We've had three university control labs ask for the same thing: a ball-shaped robot that rolls along the floor, driven and steered from inside, for research on control. The toys they can buy are sealed and weak. They want to see the works, reach them, and take the inside out for repair without breaking anything. Their code runs on a credit-card computer (85 x 56 mm board), and they want a wide-angle camera looking out sideways (round case, 44 mm across, 30 deep). The rolling angle has to be measurable without slip. We'd build about 12 a year.

It has to fit a transport case 520 mm each way inside, and one person must lift it, so 5 kg at most. On a level lab floor it should do 0.3 m/s, climb a 1 in 12 ramp, and turn round in a bay 3 m wide. Indoors and dry only, but it will bump into table legs. Count on 14 W average draw and three hours on a charge; the labs have chargers for 11.1 V lithium packs. There must be one button that you can hit while it rolls and that cuts all power, and the drives must stop within half a second if the program hangs.

The labs pay about 2,500 euros, so material, bought parts and outside work should stay near 900. We're a small workshop for laser-cut sheet and printed parts, with some light machining. There's no money for moulds, the laser bed takes 600 x 500 mm, and nothing over 250 mm fits the printers. One technician puts it together.

---

**What the ball has to do**

A ball rolls because its inside climbs and the weight moves ahead of the floor contact. So the first numbers are radius, mass and how low the weight hangs. The 520 mm case lets me take 460 mm over the treads. I first allowed 3.8 kg; adding up the pieces gives about 4.3 kg, so I carry 4.3. With the centre of mass an estimated 53 mm under the axis, the most that gravity can give is 4.3 x 9.81 x 0.053 = 2.2 N m. A 1 in 12 ramp asks 4.3 x 9.81 x 0.23 x 0.083 = 0.8 N m, and the inside then swings up about 21 degrees.

**Cage or shell**

A closed shell of 460 mm needs a mould or many glued prints, and it hides the works. An open cage can be cut from sheet on our own laser, and the cost aim settles it: 6 mm MDF. Two tread rings and two gear rings slot into three curved ribs, with 6.2 mm notches for the 6 mm sheet. Arc slots lighten the rings. The largest ring just suits the laser bed. The treads' rims are bevelled 8 degrees by router, so the cage stands on their inner edges, 27 mm each side of the middle.

**Driving it without an axle**

A pendulum on a central axle is the usual answer. It would have to deliver 2.2 N m at the axle, so a 0.3 N m gear motor would need another stage of more than 7:1. The axle would also take both ends, where I want the camera and the stop button.

Instead the carriage runs inside the cage on toothed rings. Each gear ring has 420 internal teeth of module 0.8, cut in the same laser set-up as its outline. Rollers of 48 teeth give 8.75:1. Lifting the weight fully then asks 2.2 / 8.75 = 0.25 N m at the driven shaft, and the 37 mm gear motor is rated at 0.3. Its 200 rpm at 12 V gives 0.55 m/s. Smooth wheels would be simpler, but they slip, and the motor's encoder could then no longer report the rolling angle.

The rollers are hobbed acetal, which runs dry on MDF. Their tips run on the floors of the ring's gaps and carry the carriage, so the flanks keep their backlash. Acetal flanges on both sides straddle the 6 mm ring with 0.4 mm a side.

Stall is the hard case for the teeth: 1.18 N m at 19.2 mm radius is 61 N, or 31 N on each ring. On a single MDF tooth 1.6 mm high and 1.6 mm thick at its root, that is about 18 MPa in bending. In rated running it is under 5 MPa.

**Keeping the rollers in the teeth**

Three arms at each end hold the carriage in the rings. Rigid arms would put every error of the MDF, and every table leg, into the teeth. So each roller sits in a printed fork that slides between two clear acrylic plates, pushed outward by a spring. The spring of 1.4 mm wire has a rate of about 2.7 N/mm and is pressed 11.2 mm, so a fork holds about 30 N before it moves. The carriage weighs 33 N, and at the worst turn one pair carries 33 / cos 30 = 38 N of load. With the sled at its stop, about 28 N of that falls on one fork. At the motor's rated 0.3 N m the teeth can add 8 x tan 20 = 3 N, which makes 31, so it isn't shown to hold in normal rolling. A stronger spring has to be worked out before release. At a stall the teeth push a driven fork inward with 31 x tan 20 = 11 N more, so it can yield then, as in a knock. A clip on the spring limits that movement to 1.8 mm. The flanges overlap the tooth tips by 4.6 mm, so they stay beside the rings.

Wing nuts draw the forks in 9.5 mm while the cage goes over them. That leaves 1.4 mm between the forks and the tooth tips.

The motor can't sit on the frame, because the driven shaft moves with its fork. Its cradle rides on that shaft in two ball bearings, with a beam to the far fork against turning. An aluminium plate on the gearbox face sets the 38.4 mm centres of two equal aluminium gears.

**The frame**

Printed PLA arm bases and 6 mm aluminium rods make two triangles. Six 5 mm rods join them, with sawn tube spacers and, on one arm, the board shelf setting the distance. The computer's case, the board shelf, the plug holder and the cradle that clamps the motor get warm, so they are PETG. The largest print, a cross plate, is 195 mm long and fits the printers.

**Steering by moving weight**

To tip the cage I must move the whole centre of mass more than 27 mm sideways. Battery, stepper, two steel weights and what holds them make 1.34 kg, so they must move 27 x 4.3 / 1.34 = 87 mm. Swung on an arm of 88 mm, they would have to go round almost to the horizontal. A sled on rods does it in a straight line, with 98 mm of travel each way.

The last 11 mm of that travel lift one tread. The cage leans about 13 degrees onto a tread and a gear ring and rolls like a cone, on a radius of about one metre (229 x 59 / 13). There is no held lean in between; the time spent leaning sets the change of heading.

The sled runs in bronze bushes on two steel tubes of nearly 6 mm. One tube alone would sag about 0.5 mm under the whole sled. A stepper with a pinion of 9 mm radius on a steel rack gives 14 N in motion and holds 0.26 / 0.009 = 29 N. The sled weighs 13 N, so it is held even with the robot laid on its side. Without power it runs free, so rubber rings take the blow at both ends. A microswitch gives the zero.

**Power, wires and the stop**

Six 18650 cells give 11.1 V x 5.2 Ah = 58 Wh. The pack rides on the sled, where its mass is useful. Its leads make a loop to a cable eye on the carriage, together with the stepper's. No wire goes to the cage, so there is no slip ring. A second plug takes the charger.

The one place that doesn't go round is the axis. The camera looks out there on one side, and the stop button sits there on the other. The cage's ties leave an opening of about 120 mm, and two printed boxes, 70 and 87 mm long, carry camera and button out through it. Fingers reach the leads and the button's nut through windows in the boxes. The button holds the main transistors on, so pressing it cuts all power to drives and electronics. A watchdog on the drive board brakes the motor and puts the stepper's driver to sleep 0.1 s after the program's last beat.

**Putting it together and taking it apart**

The triangles are glued first. Rods, spacers, plates and computer go onto the near one, and then the far frame closes the stack. Motor cradle and rollers follow; the shafts are pushed through last and held by snap-on clips. Then come the sled and its brackets. Four rings glued into two ribs pass over the carriage, the forks go out, and the third rib goes in dry, held by releasable cable ties. For repair the technician opens the ties, pulls that rib, unclips the fork stops, draws the forks in and takes the carriage out.

**Check against the brief**

- Case of 520 mm: met, 460 across and about 420 wide.
- 5 kg: met as drawn, at an estimated 4.3 kg; to be weighed again with the brake and the ring sensor.
- 0.3 m/s: met; 0.55 at 12 V, and about 0.4 at 9 V with the pack nearly empty.
- Ramp of 1 in 12: met, 0.8 N m against 2.2 rated. Grip on the ramp is to be tested.
- Turning in 3 m: to be tested. The geometry gives about 2.5 m over the cage, but the controller isn't written and the timing is narrow. A sled left at its stop would probably throw the cage on its side, so the controller must draw it back to 40 mm when the inertial sensor reads 1 degree of lean. Each 0.1 kg that the brake and the ring sensor add takes 27 x 0.1 / 1.34 = 2 mm of the 11 mm that lift a tread.
- Three hours: met with a new pack, 58 / (14 + 3) = 3.4 h at the stated draw and 3 W for the brake it still needs. Three hours take 51 Wh, so the manual must ask for a new pack once 12% of the capacity is lost.
- Rolling angle without slip: not met. In normal rolling it comes from the teeth between motor and ring and an inertial sensor for the carriage's own swing. But a hard knock or a stall, and perhaps hard driving with the sled at its stop, can lift the driven rollers out of the 1.6 mm teeth and lose the count. Table legs are certain, so an optical sensor on the carriage must count marks on a gear ring itself. It reaches past the tooth tips, so it goes on after the cage and comes off before it. The kind of sensor, its bracket and the pitch of the marks have yet to be worked out, and how surely laser marks on MDF can be read has to be tried.
- Computer and camera: met. Close to the frame, the camera would have ribs and ties across its picture beyond about 33 degrees from its axis. On its box the lens begins 94 + 70 + 30 = 194 mm from the middle, past the ties, which end at 193 but for one free end that leans out to 201. Only the rib tips cross the picture, beyond about 82 degrees, and that free end, beyond about 87. The labs' chargers: met, set to 3 x 4.2 = 12.6 V and 2 A, with a T plug on their lead.
- Stop button: it cuts the power. Close to the frame it would sit about 70 mm behind the turning ties, and a hand would have to reach in past them while the ball rolls. On its box the top of the head is 94 + 87 + 27 = 208 mm from the middle and its underside 194, so it stands past the ties at 193 and inside the rib tips at 210. It sits on one side only, and hitting it while the ball rolls is to be tested. Hung program: not shown for both drives. The motor is braked after 0.1 s of the 0.5 allowed, though the ball may roll on. But the sleeping stepper leaves the sled free, and in a lean it can slide to its stop. How the watchdog is to halt it and draw it in has yet to be worked out.
- Knocks: to be tested, also on the lens and the button, which a table leg can reach straight from the side.
- Inside out for repair: met. The two sets of cable ties on the third rib are releasable, as plain ones would have to be cut each time.
- 900 euros: not costed; material, bought parts and outside work must be added up before release, with the brake and the ring sensor. The MDF cage, printed frame, sawn rods and stock motors serve it.

There is no brake, so with the power cut it can roll away on a ramp; above about 13 degrees it does so even with the motor holding. That could hurt someone, so the driven shaft must get a spring-applied brake of at least 0.25 N m that grips when power or program fails and takes at most 3 W to hold off. Until then a safe stop on a ramp is missed. A place for the brake on the shaft, a hold that keeps its body from turning and a driver that gets by on 3 W have yet to be worked out. Above 13 degrees no brake inside the ball helps, so the manual must forbid slopes steeper than 1 in 12.

Some weak spots stay open. The MDF teeth have little in hand at a stall, and their wear is unknown. Sample teeth must be loaded with the 31 N and run for wear; if they fail, the motor's current must be limited or the rings cut from a stronger sheet. The motor and boards sit on one side, so the carriage rests turned about 30 degrees, which the software takes as its zero.

The model that follows doesn't have the brake, the ring sensor or the stronger fork springs yet. These three hold up its release, and so does the watchdog's handling of the sled.

design.py (build123d, millimetres) builds the pieces and their assembly, and ends with product, the parts list, where each made piece names the folder of its shop programs. Its other words: bodies: what moves as one, the first standing still; joins: how the copies of a body hold; joints: a tree, each at 0 in the pose drawn; holds_by: the pair that keeps a setting, or hand, or load; stops: copies that meet at the end of a range; couples: gears, screws, belts and cables; followers: pushed along until they touch; rolls: how it runs on the floor; springs: their two ends; cables: drawn only; order: each copy with the way it comes from, and how far; show: about six seconds of the product at work; along: threaded on before the wire is fixed; yearly: how many are made in a year; spec: the ratings, loads, sizes and flows of such a product; drives: what moves each axis. Part 1 of 3:

FILE: design.py
"""A cage of MDF rings that rolls when the carriage inside climbs its teeth."""
import math

from build123d import *


# Frames. Cage, carriage and arms have z along the rolling axis, toward the viewer.
# In an arm, x points outward from the axis. In the carriage, y points along the top arm.

# Cage
MDF = 6
LAP_PLAY = 0.2
RIB_ANGLES = (30, 150, 270)
TREAD_R, TREAD_BORE_R, TREAD_Z = 230, 192, 29
TREAD_LAND, TREAD_BEVEL = 1, 8  # the rim follows the ball, so that the cage stands on its inner edges
TREAD_SLOT_R, TREAD_SLOT_W, TREAD_LAP_R = 211, 14, 205
GEAR_RING_R, GEAR_RING_Z = 216, 88
GEAR_SLOT_R, GEAR_SLOT_W, GEAR_LAP_R = 192, 13, 188
SLOT_SPAN = 90
MODULE, RING_TEETH, GEAR_TEETH, PRESSURE_ANGLE = 0.8, 420, 48, 20
RING_BACKLASH, GEAR_BACKLASH = 0.2, 0.08
RIB_CROWN, RIB_R, RIB_DEPTH = 229, 250, 29
RIB_TIP, RIB_TIP_FILLET = 107, 6
RIB_STEP_R, RIB_STEP_Z = 181, 118
RIB_HOLE_R, RIB_HOLE_Z, RIB_HOLE = 119, 190, 5
NEAR_TAILS = [(270, 1, 16, 0, 34), (150, 1, -22, 2, 34), (30, 1, 0, 0, 5)]  # the short ones are cut
FAR_TAILS = [(150, -1, 0, -80, 34), (30, -1, 0, 0, 5), (270, -1, 0, 0, 5)]

# Carriage frame
CARRIAGE_TILT = 30
TOP, LEFT, DRIVE = ARM_ANGLES = (90, 210, 330)
PUSH_PLAY = 0.2
FRAME_ROD_D, FRAME_ROD_L, FRAME_ROD_R = 6, 136, 57
FRAME_MOUTH, FRAME_MOUTH_L = 1, 6
ROD_D, ROD_X, ROD_Y, LONG_ROD_L = 5, 96.5, 14, 284
COLLAR_D, COLLAR_L, ROD_SCREW_L, SHORT_ROD_TAIL = 9.5, 5, 4, 7  # the collars hold the far frame
CHAMFER = 0.5
BASE_IN, BASE_OUT, BASE_W, BASE_T = 73, 102, 37, 36
GUSSET_W, GUSSET_T, GUSSET_FOOT = 64, 14, 4
CHANNEL_W, CHANNEL_DEPTH, BASE_FILLET, GUSSET_FILLET, BOLT_HOLE = 17, 1, 2.5, 2, 8.6
SPRING_POCKET, SPRING_POCKET_DEPTH, SPRING_MOUTH = 13, 22, 2
PLATE_T, PLATE_IN, PLATE_OUT, PLATE_W, PLATE_TIP_W, PLATE_FILLET, PLATE_TIP_FILLET = 2, 72, 161, 66, 30, 5, 12
PLATE_SLOT_W, PLATE_SLOT_IN, PLATE_SLOT_OUT = 7.5, 130.5, 153.5
PLATE_SCREWS = [(x, y) for x in (77, 89) for y in (-15, 15)]
SCREW_PILOT, SCREW_CLEAR, PILOT_DEPTH = 2.3, 3.2, 10  # for tapping screws of 2.9
SMALL_PILOT, SMALL_PILOT_DEPTH = 1.7, 6  # for tapping screws of 2.2
M3, M4, M3_CLEAR, M3_SINK = 3, 4, 3.4, 6.8
SPACER_D, SPACER_WALL = 8, 1
INNER_Z = GEAR_RING_Z - BASE_T / 2 - PLATE_T
OUTER_Z = GEAR_RING_Z + BASE_T / 2 + PLATE_T

# Forks and rollers
AXLE_X = MODULE * (RING_TEETH - GEAR_TEETH) / 2
FORK_BACK, FORK_W, FORK_T, FORK_GAP, FORK_FLOOR, FORK_SHOULDER = 33, 48, 35.4, 13.6, 8.5, 6
FORK_HUB_R, FAN_R, FAN_ANGLE, FORK_FILLET = 12.5, 26.5, 63, 3
FAN_WINDOW_R, BACK_WINDOW_R, WINDOW_ANGLE, WINDOW_FILLET = 21.5, 23.5, 48, 2
FORK_SCREW_X, FORK_SCREW_Z, FORK_SCREW_DEPTH = -28.5, 11, 12  # for the motor cradle
NEST_X, NEST_W, NEST_GAP = -17, 38, 16
FORK_SPACE = AXLE_X - FORK_BACK - BASE_OUT
FORK_RETRACT = 9.5  # the wing nuts draw the forks in so far while the cage goes over them
CLIP_L, CLIP_WALL, CLIP_THROAT, CLIP_LUG_R, CLIP_LUG_W, CLIP_LUGS = 12, 1.8, 10.5, 13, 4, (-95, 95, 180)  # clear stops, clipped on once the cage is fitted
FORK_TRAVEL = FORK_SPACE - CLIP_L
BEARING_BORE, BEARING_D, BEARING_W, BEARING_SHOULDER = 5, 16, 5, 13.5  # 625
BEARING_Z, BEARING_PRESS = 8, 0.06
BOLT_D, BOLT_L, BOLT_AF, BOLT_HEAD, BOLT_SEAT = 8, 60, 13, 5.3, 3
WING_BOSS, WING_DEEP, WING_SPAN, WING_HIGH, WING_T = 17, 8, 30, 16, 5
SPRING_D, SPRING_WIRE, SPRING_COILS, SPRING_FREE = 12, 1.4, 12, 47
SPRING_L = SPRING_POCKET_DEPTH + FORK_SPACE
SHAFT_D, SHAFT_L, SHAFT_PLAY = 5, 250, 0.01
SHAFT_LEAD = 1.5
SHAFT_FLAT, SHAFT_FLAT_END, GROOVE_D, GROOVE_PLAY = 4, 95.5, 2.9, 0.2  # the flat ends just in front of the near roller, and the grooves' floors lie under it
SLOT_BUSH_D, SLOT_BUSH_T, SLOT_BUSH_L, SLOT_BUSH_NECK, SLOT_BUSH_BORE, SLOT_BUSH_RELIEF = 15.8, 4.5, 7, 7.2, 5.4, 9.4
SLOT_BUSH_Z = BEARING_Z + BEARING_W + PUSH_PLAY
ROLLER_W, ROLLER_HUB_D, ROLLER_PLAY, ROLLER_MOUTH = 6.8, 12, 0.06, 6.5
FLANGE_D, FLANGE_T = 46, 3
STAR_T, STAR_R, STAR_CORE_R, STAR_ARM_W, STAR_GAP = 3, 8.5, 4.6, 3, 0.5
STAR_TURN, STAR_FILLET, STAR_OPENING, STAR_THROAT, STAR_MOUTH = 15, 1.5, 150, 2.55, 4.4
STAR_RELIEF_R, STAR_RELIEF_W, STAR_RELIEF_AT, STAR_RELIEF_SPAN, STAR_JAW_FILLET = 2.4, 2, 95, 40, 0.2
STAR_Z = BASE_T / 2 + PLATE_T + STAR_GAP

# Drive
GEAR_W, GEAR_WEB, GEAR_RECESS, GEAR_PILOT, GEAR_PCD, GEAR_HOLES, GEAR_Z = 7, 4, 31, 12, 19, 8, 54
HUB_D, HUB_T, HUB_PLAY, BORE_PLAY = 25, 8, 0.04, 0.03
MESH_ANGLE = 97.5
HUB_SCREW_L, PINION_SCREW_L = 6, 4
MOTOR_D, GEARBOX_L, CAN_D, CAN_L, ENCODER_L = 36.8, 24, 34.5, 30, 12.5
MOTOR_OFFSET, MOTOR_BOSS_D, MOTOR_BOSS_H, MOTOR_PCD, MOTOR_Z = 7, 12, 6.5, 31, 37
MOTOR_SHAFT_D, MOTOR_FLAT, MOTOR_SHAFT_L, MOTOR_FLAT_L = 6, 5.4, 22, 12  # the 37 mm gear motor's D shaft
CLAMP_R, CLAMP_W, CLAMP_SLIT, EAR_W, EAR_REACH, EAR_SCREW, EAR_TURN, EAR_FILLET = 21, 24, 2, 12, 30, 25, 25, 1.5
CRADLE_BOSS_R, CLAMP_PLAY, ENCODER_ROOM = 11, 0.1, 21
CRADLE_SEAT_Z, CRADLE_SEAT_PLAY, BEARING_SPACER_D = 6, 0.04, 15
MOTOR_PLATE_T, MOTOR_PLATE_RIM, MOTOR_PLATE_SCREWS, MOTOR_THREAD = 3, 4, (180, 240, 300), 4  # the plate lies behind the gears
BEARING_SPACER_L = MOTOR_Z + MOTOR_PLATE_T - CRADLE_SEAT_Z - 2 * BEARING_W
PROTECTOR_SIZE, PROTECTOR_TURN, PROTECTOR_WALL = (3.6, 7, 15), 65, 2.2
BEAM_X, BEAM_T, BEAM_Y, BEAM_W = -25, 7, 25.5, 18
FOOT_X, FOOT_T, FOOT_W, FOOT_L = -32, 6, 22, 34

# Hub plates, camera and stop button
HUB_PLATE_T, HUB_PLATE_INRADIUS, HUB_PLATE_TIP, HUB_PLATE_FILLET, HUB_PLATE_R = 3, 40, 67, 3, 43
HUB_PLATE_Z = GEAR_RING_Z + FRAME_ROD_D / 2
HUB_SLOT_L, HUB_SLOT_W, HUB_TIE_AT = 18, 3, 4
HUB_HOLE, BOX_SCREW_PITCH, BOX_TURN = 45, (54, 44), 56
BOX_SIZE, BOX_L, STOP_BOX_L, BOX_WALL, BOX_FILLET, BOX_POST = (63, 53), 70, 87, 2.5, 4.5, 9  # so long that lens and button stand past the rib ties
BOX_WINDOW_W, BOX_WINDOW_RIM = 36, 11
CAMERA_D, CAMERA_L, CAMERA_PITCH, DOME_D, DOME_H, DOME_RINGS = 44, 30, 28, 38, 7, (6, 16)
INSERT_D, INSERT_L, INSERT_DEPTH, RIBBON_SLOT = 4, 6, 9, (18, 8)
STOP_D, STOP_HOLE, STOP_COLLAR, STOP_COLLAR_H, STOP_THREAD_L, STOP_NUT_Z, STOP_NUT_H = 16, 16.2, 20, 5, 9.5, 2, 4  # 16 mm stop button
STOP_HEAD, STOP_HEAD_H, STOP_STEM, STOP_RISE, STOP_TRAVEL = 30, 14, 13, 27, 4
STOP_BLOCK_W, STOP_BLOCK_L, STOP_DEEP, STOP_TAB, STOP_TAB_PITCH = 8.8, 17.8, 28, (2.8, 0.5, 6), 13.3

# Cross plates and computer
CROSS_T, CROSS_Z, CROSS_END_R, CROSS_HEEL_ANGLE = 4, 18, 7, 25
CROSS_BOTTOM, CROSS_KNEE, NOTCH_X, NOTCH_Y = -56, 62, 65, -44
LUG_X, LUG_W = 20, 10
EYE_X, EYE_Y, EYE_R, EYE_HOLE, EYE_T, LEG_W = 54, -68, 7, 7, 8, 9
EYE_SLIT = 3
CASE_X, CASE_L, CASE_W, CASE_H, CASE_WALL, LID_T = -15, 98, 67, 25, 2, 2.5
CASE_SCREWS = [(x, y) for x in (-45.5, 45.5) for y in (-30, 30)]
CASE_FILLET, CASE_BOSS_R, PORT_W, RIBBON_W, RIBBON_H = 3.5, 3.4, 52, 24, 8
VENT, VENT_PITCH, VENTS, TRAY_VENTS_AT, LID_VENTS_AT = (3, 20), 6, 5, (-23, 0), (-22, -14)
PI_L, PI_W, PCB_T, PI_POST = 85, 56, 1.6, 5  # Raspberry Pi, holes on 58 x 49
PI_HOLES = [(x, y) for x in (-39, 19) for y in (-24.5, 24.5)]
HEADER_AT, HEADER_BASE, HEADER_PINS, HEADER_SOCKET, HEADER_GRIP = (-10, 24.5), 2.5, (49, 3.2, 6), (55.4, 6, 10.5), 0.04  # 40-way ribbon socket
CARD, CARD_OUT, CARD_NOTCH_DEEP, CARD_NOTCH_W, CARD_NOTCH_H = (15, 11, 1), 2.5, 7, 16, 8  # microSD
POST_D = 6
IMU_X, IMU_L, IMU_W, IMU_POST = 8, 27, 20, 4.5
IMU_HOLES = [(-10.5, -7), (10.5, 7)]

# Board shelf, in the drive arm
SHELF_X, SHELF_T, SPINE_W, SHELF_LUG_X, SHELF_LUG_W, SHELF_LUG_L = 104, 3, 40, 92, 11, 10
SHELF_PLAY, SHELF_FILLET, SHELF_POST_D = 0.6, 3, 5.8
BOARD_X, BOARD_Y, BOARD_Z, BOARD_W, BOARD_L, BOARD_TAIL = 88, 48, 17, 52, 66, 10
BOARD_HOLES = [(-22, 29), (22, 29), (22, -29), (-22, 3)]
BOARD_PLUGS = {"battery": (11, -26.5), "bridge": (20.2, -17.5), "bridge signals": (22, 6), "encoder": (22, 17.5),
               "stepper": (-10.5, 28.5), "stepper encoder": (3.5, 29), "computer": (14, 6), "stop": (12, 38)}
BRIDGE_X, BRIDGE_Y, BRIDGE_Z, BRIDGE_W, BRIDGE_L = 100, 37.5, 43, 33, 46
BRIDGE_HOLES = [(x, y) for x in (-13.5, 13.5) for y in (-20, 20)]

# Battery plugs: the main plug in the drive arm, the T plugs in the carriage
MAIN_PLUG_SIZE, MAIN_PLUG_Y, MAIN_PLUG_Z = (21, 16, 8), 45, 78
T_PLUG_SIZE, T_PLUGS_AT, T_PLUG_Z, POLE = (18, 13, 7), ((-107.5, -46), (-123.5, -49)), 64, 3
HOLDER_T, HOLDER_H, HOLDER_BOSS_R, HOLDER_WALL = 3, 7.5, 7, 2
GREEN_TIE_AT, GREEN_TIE_TAIL, GREEN_TIE_TURN, BUNDLE_R = (-112, -18, 34), 32, 35, 3.2

# Steering: rail brackets, rack and sled, in the carriage
BLOCK_IN, BLOCK_OUT, BLOCK_W, BLOCK_FILLET, BLOCK_SIDE_HOLE = 92, 104, 38, 3, 5
BRACKET_T, BRACKET_Z, BRACKET_BOLT_X = 4, LONG_ROD_L / 2, 98
BRACKET_OUTLINE = [(22, -99), (59, -99), (69.5, -89), (98, -39), (81, -29), (22, -88)]
BRACKET_FILLET, BRACKET_SLOT_L, BRACKET_SLOT_Y, M4_CLEAR, M4_AF, BRACKET_BOLT_SEAT, WASHER_T = 4, 20, -3, 4.4, 7, 9, 0.8
BRACKET_RIB, BRACKET_RIB_Y, BRACKET_RIB_RUNOUT = (4, 55, 10), -15.5, 9
GUIDES = [(28, -90), (55, -86)]
GUIDE_D, GUIDE_WALL, GUIDE_BOSS_D, GUIDE_BOSS_L, GUIDE_SOCKET = 6, 1, 11, 6, 9
GUIDE_PLAY = 0.04  # ground off the tubes, for the bushes
GUIDE_L = 2 * (BRACKET_Z - GUIDE_BOSS_L + GUIDE_SOCKET)
BUFFER_D, BUFFER_L, BUFFER_ROOM_R = 12, 6, 9  # rubber rings on the guide rods, the sled's end stops
BUSH_D, BUSH_L, BUSH_DEPTH, GUIDE_CLEAR = 9, 10, 10.5, 7  # sintered bush ISO 2795, 6 x 9 x 10
RACK_MODULE, PINION_TEETH, RACK_T, RACK_Y, RACK_W = 1, 18, 3, -95.5, 7
RACK_TAB_X, RACK_TAB_W, RACK_END, RACK_TEETH = 44, 17, 6, 69
CAM_RISE, CAM_RAMP = 2, 4  # the rack's far half is wider and works the home switch
PINION_W, PINION_HUB_D, PINION_HUB_L, PINION_Y = 6, 14, 7, -97
SLED_Z, SLED_T, SLED_TOP, SLED_RIGHT, SLED_FILLET = 10, 3, -98, 76, 4
MESH_SET = 0.8  # the plates shift so far each way to set the rack's backlash
SLED_PLATE_LEFT, SLED_PLATE_L, BATTERY_PLATE_LEFT, BATTERY_PLATE_L = 11, 80, -18, 92
LEAD_NOTCH_X, LEAD_NOTCH, LEAD_TAB, LEAD_WEB, LEAD_SLOT, LEAD_RISE = 20.5, (8, 15), (14, 18), 6.6, (3, 2.4), 5.7  # the notch passes the stepper's plugs
SLED_BLOCK_Z, SLED_BLOCK_T, SLED_BLOCK_H, SLED_BOSS_R, SLED_SCREWS_X = 20, 12, 11, 8, (41.5, 67.5)
SLED_SCREW_EDGE, RACK_WAY_X, RACK_WAY_W, RACK_WAY_H = 5, 48, 13, 5.8
SLED_UNDER = SLED_TOP - 3 * SLED_T
SLED_SCREW_Z = SLED_BLOCK_Z + SLED_BLOCK_T / 2
SLED_TRAVEL = BRACKET_Z - GUIDE_BOSS_L - BUFFER_L - SLED_BLOCK_Z - SLED_BLOCK_T
WEIGHT_Z, WEIGHT_LEFT, WEIGHT_R, NEAR_WEIGHT_T = 21.5, 19, 143, 10
FAR_WEIGHT_T, FAR_WEIGHT_WEB, FAR_WEIGHT_STEP_X = 50, 20, 65
LOBE_X, LOBE_ARM_Y, WEIGHT_FILLET, WEIGHT_THREAD, WEIGHT_DRILL = 80, -29, 3, 7, (3.3, 10)  # the lobe clears the drive arm
STEPPER_X, STEPPER_W, STEPPER_L, STEPPER_CAP = 42, 42.3, 34, 6  # NEMA 17
STEPPER_PITCH, STEPPER_PILOT, STEPPER_SHAFT_L, STEPPER_FLAT = 31, 22, 24, 4.5
HOME_CASE, HOME_BELOW, HOME_PITCH, HOME_HOLE, HOME_PRESSED = (12.8, 6.5, 5.8), 1.5, 6.5, 2, 11.75  # 13 x 6 microswitch
HOME_HINGE, HOME_REACH, HOME_LIFT, HOME_SWING, HOME_WIDE, HOME_ROLLER, HOME_RISE = (-5.4, 5.3), 10.8, 12.5, 10.5, 3.2, 4.8, 3.4
HOME_PLUNGER_X, HOME_PLUNGER, HOME_TERMINAL, HOME_TERMINAL_PITCH = -1.5, 1.6, (0.5, 3.5, 1.2), 5.08
M1_6, M1_6_CLEAR, M1_6_HEAD_ROOM = 1.6, 1.8, 3.6
CELL_D, BATTERY_X, BATTERY_L, BATTERY_Z = 18.5, -10.5, 68, 4
STRAP_Z, STRAP_SLOT = (26, -16), (3, 5)
FUSE_AT, FUSE_BODY, FUSE_CAP = (-6, 34), (12, 22, 8), (9, 17, 6)
TIE_W, TIE_T, TIE_HEAD, SMALL_TIE_W, SMALL_TIE_T, SMALL_TIE_HEAD = 3.6, 1.2, (6.4, 4.6, 6.2), 2.5, 1, (5, 4, 4.7)

BOTTOM = (Align.CENTER, Align.CENTER, Align.MIN)
HANGING = (Align.CENTER, Align.CENTER, Align.MAX)
FROM_LEFT = (Align.MIN, Align.CENTER)
SIDES = (Rot(), Rot(180, 0, 0))  # near, far


def polar(r, angle):
    return r * math.cos(math.radians(angle)), r * math.sin(math.radians(angle))


def turned(x, y, angle):
    c, s = polar(1, angle)
    return x * c - y * s, x * s + y * c


GEAR_PITCH_D = MODULE * GEAR_TEETH
PINION_AT = polar(GEAR_PITCH_D, MESH_ANGLE)  # the motor's shaft, from the drive shaft
CAN_AT = tuple(a + b for a, b in zip(PINION_AT, turned(0, -MOTOR_OFFSET, -DRIVE)))
CROSS_ROD = turned(ROD_X, ROD_Y, DRIVE)
PINION_R = RACK_MODULE * PINION_TEETH / 2
RACK_PITCH_X = STEPPER_X + PINION_R
STRAP_X = BATTERY_X + 1.5 * CELL_D
LEAD_TIE_X = BATTERY_X - CELL_D / 2  # over a groove between the cells
HOME_X = RACK_PITCH_X + RACK_W + CAM_RISE + HOME_PRESSED
HOME_ROLLER_AT = HOME_HINGE[0] + turned(HOME_REACH, HOME_RISE, HOME_LIFT)[0]
SHAFT_AT = polar(GEAR_PITCH_D, MESH_ANGLE + DRIVE + 180)  # the drive shaft, from the motor's
FACE_HOLES = {angle: (x, y - MOTOR_OFFSET) for angle in range(0, 360, 60) for x, y in [polar(MOTOR_PCD / 2, angle)]}


# Outlines that several pieces share

def spur_outline(module, teeth, backlash):
    """Involute teeth, the first on +x."""
    pitch = module * teeth / 2
    base, root, tip = pitch * math.cos(math.radians(PRESSURE_ANGLE)), pitch - 1.25 * module, pitch + module
    involute = lambda r: math.degrees(math.tan(a := math.acos(min(base / r, 1))) - a)
    half = lambda r: 90 / teeth - math.degrees(backlash / 2 / pitch) + involute(pitch) - involute(r)
    with BuildSketch() as outline:
        with BuildLine():
            for k in range(teeth):
                at, after = 360 * k / teeth, 360 * (k + 1) / teeth
                for side in (-1, 1):
                    ThreePointArc(*[polar(r, at + side * half(r)) for r in (root, pitch, tip)])
                ThreePointArc(*[polar(tip, at + side * half(tip)) for side in (-1, 0, 1)])
                ThreePointArc(polar(root, at + half(root)), polar(root, (at + after) / 2), polar(root, after - half(root)))
        make_face()
    return outline.sketch


def toothed_bore():
    """The opening of a gear ring, with a gap on +x. At this size the flanks are straight.
    The gaps have no tip clearance: the rollers' tips run on their floors and carry the load, so that the flanks keep their backlash."""
    pitch, slope = MODULE * RING_TEETH / 2, math.tan(math.radians(PRESSURE_ANGLE))
    gap = [(pitch + h, side * (math.pi * MODULE / 4 + RING_BACKLASH / 2 - h * slope))
           for side, h in ((-1, -MODULE), (-1, MODULE), (1, MODULE), (1, -MODULE))]
    return Face(Wire.make_polygon([turned(x, y, 360 * k / RING_TEETH) for k in range(RING_TEETH) for x, y in gap]))


def d_section(diameter, over_flat):
    with BuildSketch() as section:
        Circle(diameter / 2)
        with Locations((over_flat - diameter / 2, 0)):
            Rectangle(diameter, diameter, align=FROM_LEFT, mode=Mode.SUBTRACT)
    return section.sketch


def sector(inner, outer, half_angle):
    with BuildSketch() as area:
        Polygon((0, 0), *[polar(2 * outer, a) for a in (-half_angle, 0, half_angle)], align=None)
        Circle(outer, mode=Mode.INTERSECT)
        if inner:
            Circle(inner, mode=Mode.SUBTRACT)
            fillet(area.vertices(), WINDOW_FILLET)
    return area.sketch


def ring_blank(radius, slot_r, slot_w, lap_r):
    """A disc with three arc slots and a lap notch for each rib."""
    with BuildSketch() as blank:
        Circle(radius)
        for k in range(3):
            with BuildLine(mode=Mode.PRIVATE) as path:
                CenterArc((0, 0), slot_r, 120 * k + 60 - SLOT_SPAN / 2, SLOT_SPAN)
            SlotArc(path.edge(), slot_w, mode=Mode.SUBTRACT)
        with PolarLocations(lap_r, 3):
            Rectangle(radius, MDF + LAP_PLAY, align=FROM_LEFT, mode=Mode.SUBTRACT)
    return blank.sketch


def rod(diameter, length):
    with BuildPart() as bar:
        Cylinder(diameter / 2, length)
        chamfer(bar.edges().filter_by(GeomType.CIRCLE), CHAMFER)
    return bar.part


def tube(outer, bore, length):
    with BuildPart() as sleeve:
        Cylinder(outer / 2, length, align=BOTTOM)
        Hole(bore / 2)
    return sleeve.part


def socket_tool(diameter, depth):
    """A hole along -z with a lead-in at its mouth."""
    with BuildPart() as tool:
        Cylinder(diameter / 2, depth, align=HANGING)
        Cone(diameter / 2, diameter / 2 + CHAMFER, CHAMFER, align=HANGING)
    return tool.part


# Cage

def make_gear_ring():
    with BuildPart() as ring:
        with BuildSketch():
            add(ring_blank(GEAR_RING_R, GEAR_SLOT_R, GEAR_SLOT_W, GEAR_LAP_R))
            add(toothed_bore(), mode=Mode.SUBTRACT)
        extrude(amount=MDF)
    return ring.part


def tread_outline():
    with BuildSketch() as outline:
        add(ring_blank(TREAD_R, TREAD_SLOT_R, TREAD_SLOT_W, TREAD_LAP_R))
        Circle(TREAD_BORE_R, mode=Mode.SUBTRACT)
    return outline.sketch


def make_tread_ring():
    """Its face z = 0 looks toward the other tread ring."""
    drop = (MDF - TREAD_LAND) * math.tan(math.radians(TREAD_BEVEL))
    with BuildPart() as ring:
        extrude(tread_outline(), amount=MDF)
        with BuildSketch(Plane.XZ):
            Polygon((TREAD_R, TREAD_LAND), (TREAD_R + drop, MDF), (TREAD_R - drop, MDF), align=None)
        revolve(axis=Axis.Z, mode=Mode.SUBTRACT)
    return ring.part


def make_rib():
    with BuildPart() as rib:
        with BuildSketch() as outline:
            with Locations((RIB_CROWN - RIB_R, 0)):
                Circle(RIB_R)
                Circle(RIB_R - RIB_DEPTH, mode=Mode.SUBTRACT)
            with Locations((RIB_TIP, 0)):
                Rectangle(RIB_R, 2 * RIB_R, align=FROM_LEFT, mode=Mode.INTERSECT)
            ends = outline.vertices().sort_by(Axis.Y)
            fillet([ends[0], ends[-1]], RIB_TIP_FILLET)
            Rectangle(RIB_STEP_R, 2 * RIB_STEP_Z, align=FROM_LEFT, mode=Mode.SUBTRACT)  # the forks pass here
            for lap_r, z in ((TREAD_LAP_R, TREAD_Z), (GEAR_LAP_R, GEAR_RING_Z)):
                with Locations((0, -z), (0, z)):
                    Rectangle(lap_r, MDF + LAP_PLAY, align=FROM_LEFT, mode=Mode.SUBTRACT)
            with Locations((RIB_HOLE_R, -RIB_HOLE_Z), (RIB_HOLE_R, RIB_HOLE_Z)):
                Circle(RIB_HOLE / 2, mode=Mode.SUBTRACT)
        extrude(amount=MDF)
    return rib.part


# Arms

def make_arm_base():
    with BuildPart() as base:
        with BuildSketch() as gussets:
            half = [(BASE_IN, GUSSET_W / 2), (BASE_IN + GUSSET_FOOT, GUSSET_W / 2), (BASE_OUT - GUSSET_FOOT, BASE_W / 2)]
            Polygon(*[(x, -y) for x, y in half], *half[::-1], align=None)
            fillet(gussets.vertices().group_by(Axis.X)[0] + gussets.vertices().group_by(Axis.X)[1], GUSSET_FILLET)
        extrude(amount=GUSSET_T / 2, both=True)
        with BuildSketch() as core:
            with Locations((BASE_IN, 0)):
                Rectangle(BASE_OUT - BASE_IN, BASE_W, align=FROM_LEFT)
            fillet(core.vertices().group_by(Axis.X)[-1], BASE_FILLET)
        extrude(amount=BASE_T / 2, both=True)
        for side in SIDES:
            with Locations(side * Pos(0, 0, BASE_T / 2)):
                Box(3 * BASE_OUT, CHANNEL_W, CHANNEL_DEPTH, align=HANGING, mode=Mode.SUBTRACT)
                with Locations(*PLATE_SCREWS):
                    Cylinder(SCREW_PILOT / 2, PILOT_DEPTH, align=HANGING, mode=Mode.SUBTRACT)
                with Locations((ROD_X, -ROD_Y), (ROD_X, ROD_Y)):
                    add(socket_tool(ROD_D + PUSH_PLAY, BASE_T / 2), mode=Mode.SUBTRACT)
        with Locations(Plane.YZ.offset(BASE_OUT)):
            Cylinder(BOLT_HOLE / 2, BASE_OUT, align=HANGING, mode=Mode.SUBTRACT)
            Cylinder(SPRING_POCKET / 2, SPRING_POCKET_DEPTH, align=HANGING, mode=Mode.SUBTRACT)
            Cone(SPRING_POCKET / 2, SPRING_POCKET / 2 + SPRING_MOUTH, SPRING_MOUTH, align=HANGING, mode=Mode.SUBTRACT)
        bore, mouth = (FRAME_ROD_D + PUSH_PLAY) / 2, (BASE_IN - FRAME_ROD_R / 2) / math.sin(math.radians(60))
        with Locations(*[Rot(0, 0, 60 * side) * Pos(FRAME_ROD_R, 0, 0) * Rot(90 * side, 0, 0) for side in (-1, 1)]):  # the sockets' floors set the triangle's size
            Cylinder(bore, FRAME_ROD_L / 2, align=BOTTOM, mode=Mode.SUBTRACT)
            with Locations((0, 0, mouth)):
                Cone(bore + FRAME_MOUTH, bore, FRAME_MOUTH_L, mode=Mode.SUBTRACT)
    return base.part


def make_arm_plate():
    with BuildPart() as plate:
        with BuildSketch() as outline:
            Polygon((PLATE_IN, -PLATE_W / 2), (PLATE_OUT, -PLATE_TIP_W / 2), (PLATE_OUT, PLATE_TIP_W / 2), (PLATE_IN, PLATE_W / 2), align=None)
            fillet(outline.vertices().group_by(Axis.X)[-1], PLATE_TIP_FILLET)
            fillet(outline.vertices().group_by(Axis.X)[0], PLATE_FILLET)
            with Locations(((PLATE_SLOT_IN + PLATE_SLOT_OUT) / 2, 0)):
                SlotOverall(PLATE_SLOT_OUT - PLATE_SLOT_IN, PLATE_SLOT_W, mode=Mode.SUBTRACT)
            with Locations(*PLATE_SCREWS):
                Circle(SCREW_CLEAR / 2, mode=Mode.SUBTRACT)
            with Locations((ROD_X, -ROD_Y), (ROD_X, ROD_Y)):
                Circle(ROD_D / 2 + PUSH_PLAY, mode=Mode.SUBTRACT)
        extrude(amount=PLATE_T)
    return plate.part


def make_fork():
    with BuildPart() as fork:
        with BuildSketch() as cheek:
            with Locations((-FORK_BACK, 0)):
                Rectangle(FORK_BACK - FORK_SHOULDER, FORK_W, align=FROM_LEFT)
            Circle(FORK_HUB_R)
            add(sector(0, FAN_R, FAN_ANGLE))
            fillet(cheek.vertices().filter_by(lambda v: abs(v.Y) > FORK_HUB_R / 2), FORK_FILLET)
            add(sector(FORK_HUB_R, FAN_WINDOW_R, WINDOW_ANGLE), mode=Mode.SUBTRACT)
            add(sector(FORK_HUB_R, BACK_WINDOW_R, WINDOW_ANGLE), rotation=180, mode=Mode.SUBTRACT)
        extrude(amount=FORK_T / 2, both=True)
        with Locations((FORK_FLOOR - FORK_BACK, 0, 0)):
            Box(2 * FORK_BACK, 2 * FORK_W, FORK_GAP, align=(Align.MIN, Align.CENTER, Align.CENTER), mode=Mode.SUBTRACT)
        with BuildSketch():  # a nest in which the roller's flanges lie until the shaft is in
            with Locations((FORK_FLOOR - FORK_BACK, 0)):
                Rectangle(NEST_X + FORK_BACK - FORK_FLOOR, NEST_W, align=FROM_LEFT)
            Circle(BACK_WINDOW_R, mode=Mode.SUBTRACT)
            Rectangle(2 * FORK_BACK, NEST_GAP, mode=Mode.SUBTRACT)
        extrude(amount=FORK_GAP / 2, both=True)
        Hole(BEARING_SHOULDER / 2)
        for side in SIDES:
            with Locations(side * Pos(0, 0, FORK_T / 2)):
                add(socket_tool(BEARING_D - BEARING_PRESS, FORK_T / 2 - BEARING_Z), mode=Mode.SUBTRACT)
        with BuildSketch(Plane.YZ.offset(BOLT_SEAT - FORK_BACK)):
            RegularPolygon((BOLT_AF + PUSH_PLAY) / 2, 6, major_radius=False)
        extrude(amount=FORK_FLOOR - BOLT_SEAT, mode=Mode.SUBTRACT)
        with Locations(Plane.YZ.offset(-FORK_BACK)):
            Cylinder((BOLT_D + PUSH_PLAY) / 2, BOLT_SEAT, align=BOTTOM, mode=Mode.SUBTRACT)
        with Locations(*[Pos(FORK_SCREW_X, -FORK_W / 2, z) * Rot(90, 0, 0) for z in (-FORK_SCREW_Z, FORK_SCREW_Z)]):
            Cylinder(SCREW_PILOT / 2, FORK_SCREW_DEPTH, align=HANGING, mode=Mode.SUBTRACT)
    return fork.part


def make_fork_spring():
    return tube(SPRING_D, SPRING_D - 2 * SPRING_WIRE, SPRING_L)


def make_fork_stop():
    """It snaps round the spring from -x. In a knock the fork meets it while the other arms' flanges still straddle their rings."""
    bore = SPRING_D / 2 + PUSH_PLAY
    with BuildPart() as clip:
        with BuildSketch():
            Circle(bore + CLIP_WALL)
            for angle in CLIP_LUGS:
                RectangleRounded(CLIP_LUG_R, CLIP_LUG_W, 1, rotation=angle, align=FROM_LEFT)
            Circle(bore, mode=Mode.SUBTRACT)
            half = [(0, CLIP_THROAT / 2), (bore / 2 + CHAMFER, CLIP_THROAT / 2), (CLIP_LUG_R, CLIP_THROAT)]
            Polygon(*[(x, -y) for x, y in half], *half[::-1], align=None, mode=Mode.SUBTRACT)
        extrude(amount=CLIP_L)
    return clip.part


def make_roller():
    with BuildPart() as roller:
        with BuildSketch():
            add(spur_outline(MODULE, GEAR_TEETH, GEAR_BACKLASH))
        extrude(amount=ROLLER_W / 2, both=True)
        Cylinder(ROLLER_HUB_D / 2, ROLLER_W + 2 * FLANGE_T)
        chamfer(roller.edges().group_by(Axis.Z)[0] + roller.edges().group_by(Axis.Z)[-1], CHAMFER)
        with BuildSketch():
            add(d_section(SHAFT_D + ROLLER_PLAY, SHAFT_FLAT + ROLLER_PLAY))
        extrude(amount=FORK_GAP, both=True, mode=Mode.SUBTRACT)
        with Locations(*[side * Pos(0, 0, ROLLER_W / 2 + FLANGE_T) for side in SIDES]):
            Cone(0, ROLLER_MOUTH / 2, ROLLER_MOUTH / 2, align=HANGING, mode=Mode.SUBTRACT)
    return roller.part


def make_roller_flange():
    return tube(FLANGE_D, ROLLER_HUB_D + PUSH_PLAY, FLANGE_T)


def make_roller_shaft():
    with BuildPart() as shaft:
        Cylinder((SHAFT_D - SHAFT_PLAY) / 2, SHAFT_L)
        chamfer(shaft.edges().sort_by(Axis.Z)[-1], CHAMFER)
        chamfer(shaft.edges().sort_by(Axis.Z)[0], SHAFT_LEAD)  # this end leads, and its cone reaches under the flat
        with Locations((SHAFT_FLAT - SHAFT_D / 2, 0, SHAFT_FLAT_END)):
            Box(SHAFT_D, SHAFT_D, SHAFT_L, align=(Align.MIN, Align.CENTER, Align.MAX), mode=Mode.SUBTRACT)
        with Locations(*[side * Pos(0, 0, GEAR_RING_Z + STAR_Z - GROOVE_PLAY) for side in SIDES]):  # for the stars
            add(tube(2 * SHAFT_D, GROOVE_D, STAR_T + 2 * GROOVE_PLAY), mode=Mode.SUBTRACT)
    return shaft.part


def make_slot_bush():
    """It lies in the fork's bearing seat, and its neck slides in the arm plate's slot, so that the shaft turns clear of the plate."""
    with BuildPart() as bush:
        Cylinder(SLOT_BUSH_D / 2, SLOT_BUSH_T, align=BOTTOM)
        Cylinder(SLOT_BUSH_NECK / 2, SLOT_BUSH_L, align=BOTTOM)
        chamfer(bush.edges().group_by(Axis.Z)[0], CHAMFER)
        with Locations(Rot(180, 0, 0)):  # clear of the inner ring
            CounterSinkHole(SLOT_BUSH_BORE / 2, SLOT_BUSH_RELIEF / 2, counter_sink_angle=90)
    return bush.part


def make_star_retainer():
    """An open clip that snaps sideways into the shaft's groove."""
    with BuildPart() as star:
        with BuildSketch() as outline:
            Circle(STAR_CORE_R)
            for angle in (STAR_TURN, STAR_TURN + 90):
                SlotOverall(2 * STAR_R, STAR_ARM_W, rotation=angle)
            fillet(outline.vertices().filter_by(lambda v: math.hypot(v.X, v.Y) < STAR_CORE_R + 0.1), STAR_FILLET)
            Circle((GROOVE_D + GROOVE_PLAY) / 2, mode=Mode.SUBTRACT)
            half = [(0, STAR_THROAT / 2), (GROOVE_D / 2, STAR_THROAT / 2), (STAR_CORE_R, STAR_MOUTH / 2), (STAR_R, STAR_MOUTH / 2)]
            Polygon(*[(x, -y) for x, y in half], *half[::-1], rotation=STAR_OPENING, align=None, mode=Mode.SUBTRACT)
            for side in (-1, 1):  # two reliefs leave thin bows, on which the jaws spring
                with BuildLine(mode=Mode.PRIVATE) as path:
                    CenterArc((0, 0), STAR_RELIEF_R, STAR_OPENING + side * STAR_RELIEF_AT, side * STAR_RELIEF_SPAN)
                SlotArc(path.edge(), STAR_RELIEF_W, mode=Mode.SUBTRACT)
            fillet(outline.vertices().filter_by(lambda v: math.hypot(v.X, v.Y) < GROOVE_D / 2 + GROOVE_PLAY), STAR_JAW_FILLET)
        extrude(amount=STAR_T)
    return star.part


def make_frame_rod():
    return rod(FRAME_ROD_D, FRAME_ROD_L)


def make_long_rod():
    return rod(ROD_D, LONG_ROD_L)


def make_short_rod():
    return rod(ROD_D, 2 * OUTER_Z + SHORT_ROD_TAIL)


def make_guide_rod():
    with BuildPart() as guide:
        add(rod(GUIDE_D - GUIDE_PLAY, GUIDE_L))
        Hole(GUIDE_D / 2 - GUIDE_WALL)
    return guide.part


def spacer(length):
    return tube(SPACER_D, SPACER_D - 2 * SPACER_WALL, length)


def make_long_spacer():
    return spacer(2 * INNER_Z)


def make_short_spacer():
    return spacer(INNER_Z - CROSS_Z)


def make_middle_spacer():
    return spacer(2 * (CROSS_Z - CROSS_T))


def make_bearing_spacer():
    return tube(BEARING_SPACER_D, BEARING_SPACER_D - 2 * SPACER_WALL, BEARING_SPACER_L)


# Hub plates and their boxes

def box_screws(turn):
    return [turned(x * BOX_SCREW_PITCH[0] / 2, y * BOX_SCREW_PITCH[1] / 2, turn) for x in (-1, 1) for y in (-1, 1)]


def hub_sheet(turn):
    """A box stands on its outer face, and the leads pass through its middle."""
    with BuildPart() as plate:
        with BuildSketch() as outline:
            RegularPolygon(HUB_PLATE_INRADIUS, 3, major_radius=False, rotation=TOP + 60)
            RegularPolygon(HUB_PLATE_TIP, 3, major_radius=False, rotation=TOP, mode=Mode.INTERSECT)
            fillet(outline.vertices(), HUB_PLATE_FILLET)
            Circle(HUB_PLATE_R)
            Circle(HUB_HOLE / 2, mode=Mode.SUBTRACT)
            with PolarLocations(FRAME_ROD_R - FRAME_ROD_D / 2 - HUB_SLOT_W / 2, 3, TOP + 60):
                Rectangle(HUB_SLOT_W, HUB_SLOT_L, mode=Mode.SUBTRACT)
        extrude(amount=HUB_PLATE_T)
        with Locations(*[Pos(x, y) * Rot(180, 0, 0) for x, y in box_screws(turn)]):
            CounterSinkHole(M3_CLEAR / 2, M3_SINK / 2, counter_sink_angle=90)
    return plate.part


def make_hub_plate():
    return hub_sheet(BOX_TURN)


def make_stop_plate():
    return hub_sheet(-BOX_TURN)


def hub_box(length):
    with BuildPart() as box:
        with BuildSketch():
            RectangleRounded(*BOX_SIZE, BOX_FILLET)
        extrude(amount=length)
        chamfer(box.edges().group_by(Axis.Z)[0], 1)
        with BuildSketch(Plane.XY.offset(BOX_WALL)):
            RectangleRounded(*[side - 2 * BOX_WALL for side in BOX_SIZE], BOX_FILLET - BOX_WALL)
            with GridLocations(*BOX_SCREW_PITCH, 2, 2):
                RectangleRounded(BOX_POST, BOX_POST, 3, mode=Mode.SUBTRACT)
        extrude(amount=length, mode=Mode.SUBTRACT)
        with Locations((0, 0, length)), GridLocations(*BOX_SCREW_PITCH, 2, 2):
            Hole(INSERT_D / 2, INSERT_DEPTH)
        with BuildSketch(Plane.XZ):  # windows for the fingers
            with Locations((0, length / 2)):
                SlotOverall(length - 2 * BOX_WINDOW_RIM, BOX_WINDOW_W, rotation=90)
        extrude(amount=BOX_SIZE[1], both=True, mode=Mode.SUBTRACT)
    return box.part


def make_camera_box():
    with BuildPart() as box:
        add(hub_box(BOX_L))
        Box(*RIBBON_SLOT, 2 * BOX_WALL, mode=Mode.SUBTRACT)  # for the ribbon and its plug
        with GridLocations(CAMERA_PITCH, 0, 2, 1):
            Hole(M3_CLEAR / 2)
    return box.part


def make_stop_box():
    with BuildPart() as box:
        add(hub_box(STOP_BOX_L))
        Hole(STOP_HOLE / 2)
    return box.part


# Cross plates and computer case

def make_cross_plate():
    x, y = CROSS_ROD
    with BuildPart() as plate:
        with BuildSketch():
            with Locations((0, y)):
                SlotCenterToCenter(2 * x, 2 * CROSS_END_R)
            heel = turned(0, -CROSS_END_R, CROSS_HEEL_ANGLE)
            Polygon((-x, y), (-x - heel[0], y + heel[1]), (-CROSS_KNEE, CROSS_BOTTOM), (CROSS_KNEE, CROSS_BOTTOM), (x + heel[0], y + heel[1]), (x, y), align=None)
            with Locations((0, NOTCH_Y)):
                Rectangle(2 * NOTCH_X, CASE_H, align=(Align.CENTER, Align.MIN), mode=Mode.SUBTRACT)
            with Locations((EYE_X, EYE_Y)):
                Rectangle(LEG_W, CROSS_BOTTOM - EYE_Y, align=(Align.CENTER, Align.MIN))
        extrude(amount=CROSS_T)
        with Locations((EYE_X, EYE_Y)):  # a cable eye
            Cylinder(EYE_R, EYE_T, align=BOTTOM)
            Hole(EYE_HOLE / 2)
            Box(EYE_R, EYE_SLIT, EYE_T, align=(Align.MIN, Align.CENTER, Align.MIN), mode=Mode.SUBTRACT)  # the leads go in sideways, and a tie draws it shut
        with Locations((-LUG_X, NOTCH_Y, CROSS_T), (LUG_X, NOTCH_Y, CROSS_T)):
            Box(LUG_W, NOTCH_Y - CROSS_BOTTOM, LUG_W, align=(Align.CENTER, Align.MAX, Align.MIN))
            with Locations(Pos(0, 0, LUG_W / 2) * Rot(-90, 0, 0)):
                Cylinder(SCREW_PILOT / 2, PILOT_DEPTH, align=HANGING, mode=Mode.SUBTRACT)
        with Locations((-x, y, CROSS_T), (x, y, CROSS_T)):
            add(socket_tool(ROD_D + 2 * PUSH_PLAY, CROSS_T), mode=Mode.SUBTRACT)
    return plate.part


TRAY_SCREWS = [(x - CASE_X, y) for x in (-LUG_X, LUG_X) for y in (CROSS_T + LUG_W / 2 - CROSS_Z, CROSS_Z - CROSS_T - LUG_W / 2)]


def make_computer_tray():
    with BuildPart() as tray:
        with BuildSketch():
            RectangleRounded(CASE_L, CASE_W, CASE_FILLET)
        extrude(amount=CASE_H)
        with BuildSketch(Plane.XY.offset(CASE_WALL)):
            Rectangle(CASE_L - 2 * CASE_WALL, CASE_W - 2 * CASE_WALL)
            with Locations(*CASE_SCREWS):
                Circle(CASE_BOSS_R, mode=Mode.SUBTRACT)
        extrude(amount=CASE_H, mode=Mode.SUBTRACT)
        with Locations(*[(x, y, CASE_WALL) for x, y in PI_HOLES]):
            Cylinder(POST_D / 2, PI_POST, align=BOTTOM)
        with Locations(*[(x, y, CASE_WALL + PI_POST) for x, y in PI_HOLES]):
            Hole(SMALL_PILOT / 2, SMALL_PILOT_DEPTH)
        with Locations(*[(x, y, CASE_H) for x, y in CASE_SCREWS]):
            Hole(SCREW_PILOT / 2, PILOT_DEPTH)
        with Locations(*TRAY_SCREWS):
            Hole(SCREW_CLEAR / 2)
        with Locations((CASE_L / 2, 0, CASE_WALL + PI_POST)):  # USB and network ports
            Box(3 * CASE_WALL, PORT_W, CASE_H, align=BOTTOM, mode=Mode.SUBTRACT)
        with Locations((0, -CASE_W / 2, CASE_H), (0, CASE_W / 2, CASE_H)):  # ribbons
            Box(RIBBON_W, 3 * CASE_WALL, RIBBON_H, align=HANGING, mode=Mode.SUBTRACT)
        with BuildSketch(Plane.YZ.offset(-CASE_L / 2)):  # a finger reaches the memory card under this gable
            half = CARD_NOTCH_W / 2
            Polygon((-half, 0), (half, 0), (half, CARD_NOTCH_H), (0, CARD_NOTCH_H + half), (-half, CARD_NOTCH_H), align=None)
        extrude(amount=CARD_NOTCH_DEEP, mode=Mode.SUBTRACT)
        with Locations(TRAY_VENTS_AT), GridLocations(VENT_PITCH, 0, VENTS, 1):  # vents
            Box(*VENT, 3 * CASE_WALL, mode=Mode.SUBTRACT)
    return tray.part


def make_computer_lid():
    with BuildPart() as lid:
        with BuildSketch():
            RectangleRounded(CASE_L, CASE_W, CASE_FILLET)
        extrude(amount=LID_T)
        chamfer(lid.edges().group_by(Axis.Z)[-1], CHAMFER)
        with Locations(*[(IMU_X + x, y) for x, y in IMU_HOLES]):
            Cylinder(POST_D / 2, IMU_POST, align=HANGING)
            with Locations((0, 0, -IMU_POST)):
                Cylinder(SMALL_PILOT / 2, SMALL_PILOT_DEPTH, align=BOTTOM, mode=Mode.SUBTRACT)
        with Locations(*CASE_SCREWS):
            Hole(SCREW_CLEAR / 2)
        with Locations(LID_VENTS_AT), GridLocations(VENT_PITCH, 0, VENTS, 1):  # vents
            Box(*VENT, 3 * LID_T, mode=Mode.SUBTRACT)
    return lid.part

def make_board_shelf():
    """Its top face lies on z = 0 and looks toward the rolling axis; x runs across the arm. It is also this arm's spacer between the frames."""
    with BuildPart() as shelf:
        with BuildSketch() as outline:
            Rectangle(SPINE_W, 2 * INNER_Z)
            for middle, z, width, length in ((BOARD_Y, BOARD_Z, BOARD_W, BOARD_L), (BRIDGE_Y, BRIDGE_Z, BRIDGE_W, BRIDGE_L)):
                with Locations((0, -z)):
                    Rectangle(middle + width / 2, length, align=FROM_LEFT)
            fillet(outline.vertices().filter_by(lambda v: v.X > SPINE_W), SHELF_FILLET)
        extrude(amount=-SHELF_T)
        length, width, thick = MAIN_PLUG_SIZE
        with Locations((MAIN_PLUG_Y - 2 * SHELF_FILLET, thick / 2 - MAIN_PLUG_Z, -SHELF_T)):  # a seat for the main plug's fixed half
            Box(length / 2 + SHELF_FILLET, MAIN_PLUG_Z - BRIDGE_Z - BRIDGE_L / 2, SHELF_T, align=Align.MIN)
            with Locations((2 * SHELF_FILLET, 0)):
                Box(length / 2 - SHELF_FILLET, SHELF_T, SHELF_T + width / 2, align=Align.MIN)
        ends = INNER_Z - SHELF_LUG_L / 2
        beside = CROSS_Z + SHELF_PLAY / 2 + SHELF_LUG_L / 2
        lugs = [(x, y) for x in (-ROD_Y, ROD_Y) for y in (-ends, ends)] + [(ROD_Y, -beside), (ROD_Y, beside)]
        with Locations(*lugs):
            Box(SHELF_LUG_W, SHELF_LUG_L, SHELF_X - SHELF_LUG_X, align=BOTTOM)
        with Locations(*[Pos(x, 0, SHELF_X - ROD_X) * Rot(90, 0, 0) for x in (-ROD_Y, ROD_Y)]):
            Cylinder(ROD_D / 2 + PUSH_PLAY, 2 * INNER_Z, mode=Mode.SUBTRACT)
        for x0, y0, height, holes, pilot, depth in ((BOARD_Y, -BOARD_Z, SHELF_X - BOARD_X, BOARD_HOLES, SCREW_PILOT, PILOT_DEPTH),
                                                    (BRIDGE_Y, -BRIDGE_Z, SHELF_X - BRIDGE_X, BRIDGE_HOLES, SMALL_PILOT, SMALL_PILOT_DEPTH)):
            with Locations(*[(x0 + x, y0 + y) for x, y in holes]):
                Cylinder(SHELF_POST_D / 2, height, align=BOTTOM)
                with Locations((0, 0, height)):
                    Hole(pilot / 2, depth)
    return shelf.part


def make_drive_board():
    with BuildPart() as board:
        with BuildSketch():
            with Locations((0, BOARD_TAIL / 2)):
                Rectangle(BOARD_W, BOARD_L + BOARD_TAIL)
            with Locations(*BOARD_HOLES):
                Circle(SCREW_CLEAR / 2, mode=Mode.SUBTRACT)
        extrude(amount=PCB_T)
    return board.part


def make_plug_holder():
    """It sits on the left arm's spacers, and the T plugs' lower halves lie between its walls."""
    length, width, _ = T_PLUG_SIZE
    rods = [turned(ROD_X, y, LEFT) for y in (-ROD_Y, ROD_Y)]
    pads = [(x, y - length / 4) for x, y in T_PLUGS_AT]
    pad = (width + PUSH_PLAY + 2 * HOLDER_WALL, length / 2)
    with BuildPart() as holder:
        with BuildSketch():
            Polygon(rods[0], pads[0], (pads[0][0], pads[0][1] - length / 4), rods[1], align=None)
            offset(amount=HOLDER_WALL)
        extrude(amount=HOLDER_T)
        with Locations(*pads):
            Box(*pad, HOLDER_H, align=BOTTOM)
            with Locations((0, 0, HOLDER_T)):
                Box(width + PUSH_PLAY, 2 * length, HOLDER_H, align=BOTTOM, mode=Mode.SUBTRACT)
        with Locations(*rods):
            Cylinder(HOLDER_BOSS_R, HOLDER_H, align=BOTTOM)
            with Locations((0, 0, HOLDER_H)):
                add(socket_tool(SPACER_D + PUSH_PLAY, HOLDER_H), mode=Mode.SUBTRACT)
    return holder.part


# Drive

def make_hub_gear():
    with BuildPart() as gear:
        with BuildSketch():
            add(spur_outline(MODULE, GEAR_TEETH, GEAR_BACKLASH))
        extrude(amount=GEAR_W)
        with Locations((0, 0, GEAR_W)):
            CounterBoreHole(GEAR_PILOT / 2, GEAR_RECESS / 2, GEAR_W - GEAR_WEB)
        with PolarLocations(GEAR_PCD / 2, GEAR_HOLES):
            Hole(M3_CLEAR / 2)
    return gear.part


def hub(bore):
    """The gear seats on z = 0; the set screw comes from +x."""
    with BuildPart() as body:
        Cylinder(HUB_D / 2, HUB_T, align=HANGING)
        Cylinder((GEAR_PILOT - HUB_PLAY) / 2, GEAR_WEB, align=BOTTOM)
        Hole((bore + BORE_PLAY) / 2)
        rims = body.edges().filter_by(GeomType.CIRCLE).group_by(Axis.Z)
        chamfer(rims[0] + rims[-1], CHAMFER)
        with PolarLocations(GEAR_PCD / 2, 4, 45):
            Hole(M3 / 2)
        with Locations(Pos(0, 0, -HUB_T / 2) * Rot(0, 90, 0)):
            Cylinder(M4 / 2, HUB_D, align=BOTTOM, mode=Mode.SUBTRACT)
    return body.part


def make_motor_hub():
    return hub(MOTOR_SHAFT_D)


def make_shaft_hub():
    return hub(SHAFT_D)


def motor_plate_outline():
    screws = [FACE_HOLES[angle] for angle in MOTOR_PLATE_SCREWS]
    with BuildSketch() as outline:
        Polygon((0, 0), screws[0], SHAFT_AT, screws[-1], align=None)
        offset(amount=MOTOR_PLATE_RIM + M3_CLEAR / 2)
        Circle(MOTOR_BOSS_D / 2 + MOTOR_PLATE_RIM)
        with Locations(SHAFT_AT):
            Circle(BEARING_D / 2 + MOTOR_PLATE_RIM)
        with Locations(*screws):
            Circle(M3_CLEAR / 2, mode=Mode.SUBTRACT)
    return outline.sketch


def make_motor_plate():
    """Screwed to the gearbox's face. Its bores on the motor's pilot and the drive shaft's bearing set the gears' centres and take the motor's torque."""
    with BuildPart() as plate:
        extrude(motor_plate_outline(), amount=MOTOR_PLATE_T)
        for centre, bore in (((0, 0), MOTOR_BOSS_D), (SHAFT_AT, BEARING_D)):
            with Locations(Pos(*centre) * Rot(180, 0, 0)):
                add(socket_tool(bore + BORE_PLAY, MOTOR_PLATE_T), mode=Mode.SUBTRACT)
    return plate.part


def make_motor_cradle():
    """It rides on the drive shaft in two bearings and clamps the motor's can; its beam, screwed to the far fork, keeps it from turning."""
    far = -GEAR_RING_Z - FOOT_L / 2
    thick, wide, long = PROTECTOR_SIZE
    with BuildPart() as cradle:
        with BuildSketch():
            Circle(CRADLE_BOSS_R)
            with Locations(CAN_AT):
                Circle(CLAMP_R)
                RectangleRounded(EAR_W, EAR_REACH, EAR_FILLET, rotation=EAR_TURN, align=(Align.CENTER, Align.MIN))
                RectangleRounded(CAN_D / 2 + thick + PROTECTOR_WALL, wide + 2 * PROTECTOR_WALL, EAR_FILLET, rotation=PROTECTOR_TURN, align=FROM_LEFT)
            Polygon((-CRADLE_BOSS_R + 1, 0), (CRADLE_BOSS_R - 1, 0), (CAN_AT[0] + CLAMP_R - 2, CAN_AT[1] - 6), (BEAM_X, BEAM_Y), align=None)
        extrude(amount=CLAMP_W / 2, both=True)
        Cylinder(CRADLE_BOSS_R, MOTOR_Z, align=BOTTOM)
        with BuildSketch(Plane.XY.offset(CLAMP_W / 2)):
            with Locations((BEAM_X, BEAM_Y)):
                Rectangle(BEAM_T, BEAM_W, align=Align.MIN)
        extrude(amount=far - CLAMP_W / 2)
        with Locations((FOOT_X, FORK_W / 2, far)):
            Box(FOOT_W, FOOT_T, FOOT_L, align=Align.MIN)
        with Locations(Pos(*CAN_AT) * Rot(0, 0, EAR_TURN)):
            Cylinder((CAN_D + CLAMP_PLAY) / 2, CLAMP_W, mode=Mode.SUBTRACT)
            with Locations((0, 0, -CLAMP_W / 2)):
                Cylinder(CAN_D / 2 + CHAMFER, ENCODER_ROOM, align=HANGING, mode=Mode.SUBTRACT)
            Box(CLAMP_SLIT, EAR_REACH, CLAMP_W, align=(Align.CENTER, Align.MIN, Align.CENTER), mode=Mode.SUBTRACT)
            with Locations(Pos(0, EAR_SCREW, 0) * Rot(0, 90, 0)):
                Cylinder(M3_CLEAR / 2, EAR_W, mode=Mode.SUBTRACT)
        with Locations(Pos(*CAN_AT, -CLAMP_W / 2) * Rot(0, 0, PROTECTOR_TURN)):  # the motor protector lies here, against the can
            Box(CAN_D / 2 + thick, wide + PUSH_PLAY, long, align=(Align.MIN, Align.CENTER, Align.MIN), mode=Mode.SUBTRACT)
        Hole(BEARING_SHOULDER / 2)
        with Locations((0, 0, MOTOR_Z)):
            add(socket_tool(BEARING_D + CRADLE_SEAT_PLAY, MOTOR_Z - CRADLE_SEAT_Z), mode=Mode.SUBTRACT)
        with Locations(*[Pos(FORK_SCREW_X, FORK_W / 2, z - GEAR_RING_Z) * Rot(-90, 0, 0) for z in (-FORK_SCREW_Z, FORK_SCREW_Z)]):
            Cylinder(SCREW_CLEAR / 2, FOOT_T, align=BOTTOM, mode=Mode.SUBTRACT)
    return cradle.part


# Steering

def make_bracket_block():
    length = BRACKET_Z - OUTER_Z
    with BuildPart() as block:
        with BuildSketch():
            with Locations((BLOCK_IN, 0)):
                RectangleRounded(BLOCK_OUT - BLOCK_IN, BLOCK_W, BLOCK_FILLET, align=FROM_LEFT)
        extrude(amount=length)
        with Locations(*[Pos(ROD_X, y) * Rot(180, 0, 0) for y in (-ROD_Y, ROD_Y)]):
            add(socket_tool(ROD_D + PUSH_PLAY, length), mode=Mode.SUBTRACT)
        with BuildSketch():  # the bolt's head lies in this pocket
            with Locations((BRACKET_BOLT_X, 0)):
                RegularPolygon((M4_AF + PUSH_PLAY) / 2, 6, major_radius=False, rotation=30)
        extrude(amount=length - BRACKET_BOLT_SEAT, mode=Mode.SUBTRACT)
        with Locations((BRACKET_BOLT_X, 0)):
            Hole(M4_CLEAR / 2)
        with Locations(Pos(BRACKET_BOLT_X, 0, length / 2) * Rot(0, -90, 0)):
            Cylinder(BLOCK_SIDE_HOLE / 2, BLOCK_W, align=BOTTOM, mode=Mode.SUBTRACT)
        with Locations(*[Pos(BLOCK_OUT, y, length / 2) * Rot(0, 90, 0) for y in (-ROD_Y, ROD_Y)]):  # inserts for the set screws
            Cylinder(INSERT_D / 2, BLOCK_OUT - ROD_X, align=HANGING, mode=Mode.SUBTRACT)
    return block.part


def make_near_rail_bracket():
    with BuildPart() as bracket:
        with BuildSketch() as outline:
            Polygon(*BRACKET_OUTLINE, align=None)
            fillet(outline.vertices(), BRACKET_FILLET)
            with Locations(Rot(0, 0, DRIVE) * Pos(BRACKET_BOLT_X, BRACKET_SLOT_Y)):
                SlotOverall(BRACKET_SLOT_L, M4_CLEAR, rotation=90, mode=Mode.SUBTRACT)
            with Locations((RACK_TAB_X, RACK_Y + RACK_T / 2)):
                Rectangle(RACK_TAB_W + 2 * PUSH_PLAY, RACK_T + PUSH_PLAY, mode=Mode.SUBTRACT)
        extrude(amount=BRACKET_T)
        with Locations(*GUIDES):
            Cylinder(GUIDE_BOSS_D / 2, GUIDE_BOSS_L, align=HANGING)
        with Locations(*[Pos(x, y, -GUIDE_BOSS_L) * Rot(180, 0, 0) for x, y in GUIDES]):
            add(socket_tool(GUIDE_D + PUSH_PLAY, GUIDE_SOCKET), mode=Mode.SUBTRACT)
        with Locations(Rot(0, 0, DRIVE) * Pos(BLOCK_IN - PUSH_PLAY / 2, BRACKET_RIB_Y)):  # this rib lies against the block and runs on to the guide's boss
            Box(*BRACKET_RIB, align=(Align.MAX, Align.CENTER, Align.MAX))
        chamfer(bracket.edges().group_by(Axis.Z)[0].sort_by(Axis((0, 0, 0), (*polar(1, DRIVE + 90), 0)))[-1], BRACKET_RIB_RUNOUT)
        with Locations((*GUIDES[1], -GUIDE_BOSS_L)):  # room for the buffer to bulge
            Cylinder(BUFFER_ROOM_R, BUFFER_L, align=HANGING, mode=Mode.SUBTRACT)
    return bracket.part
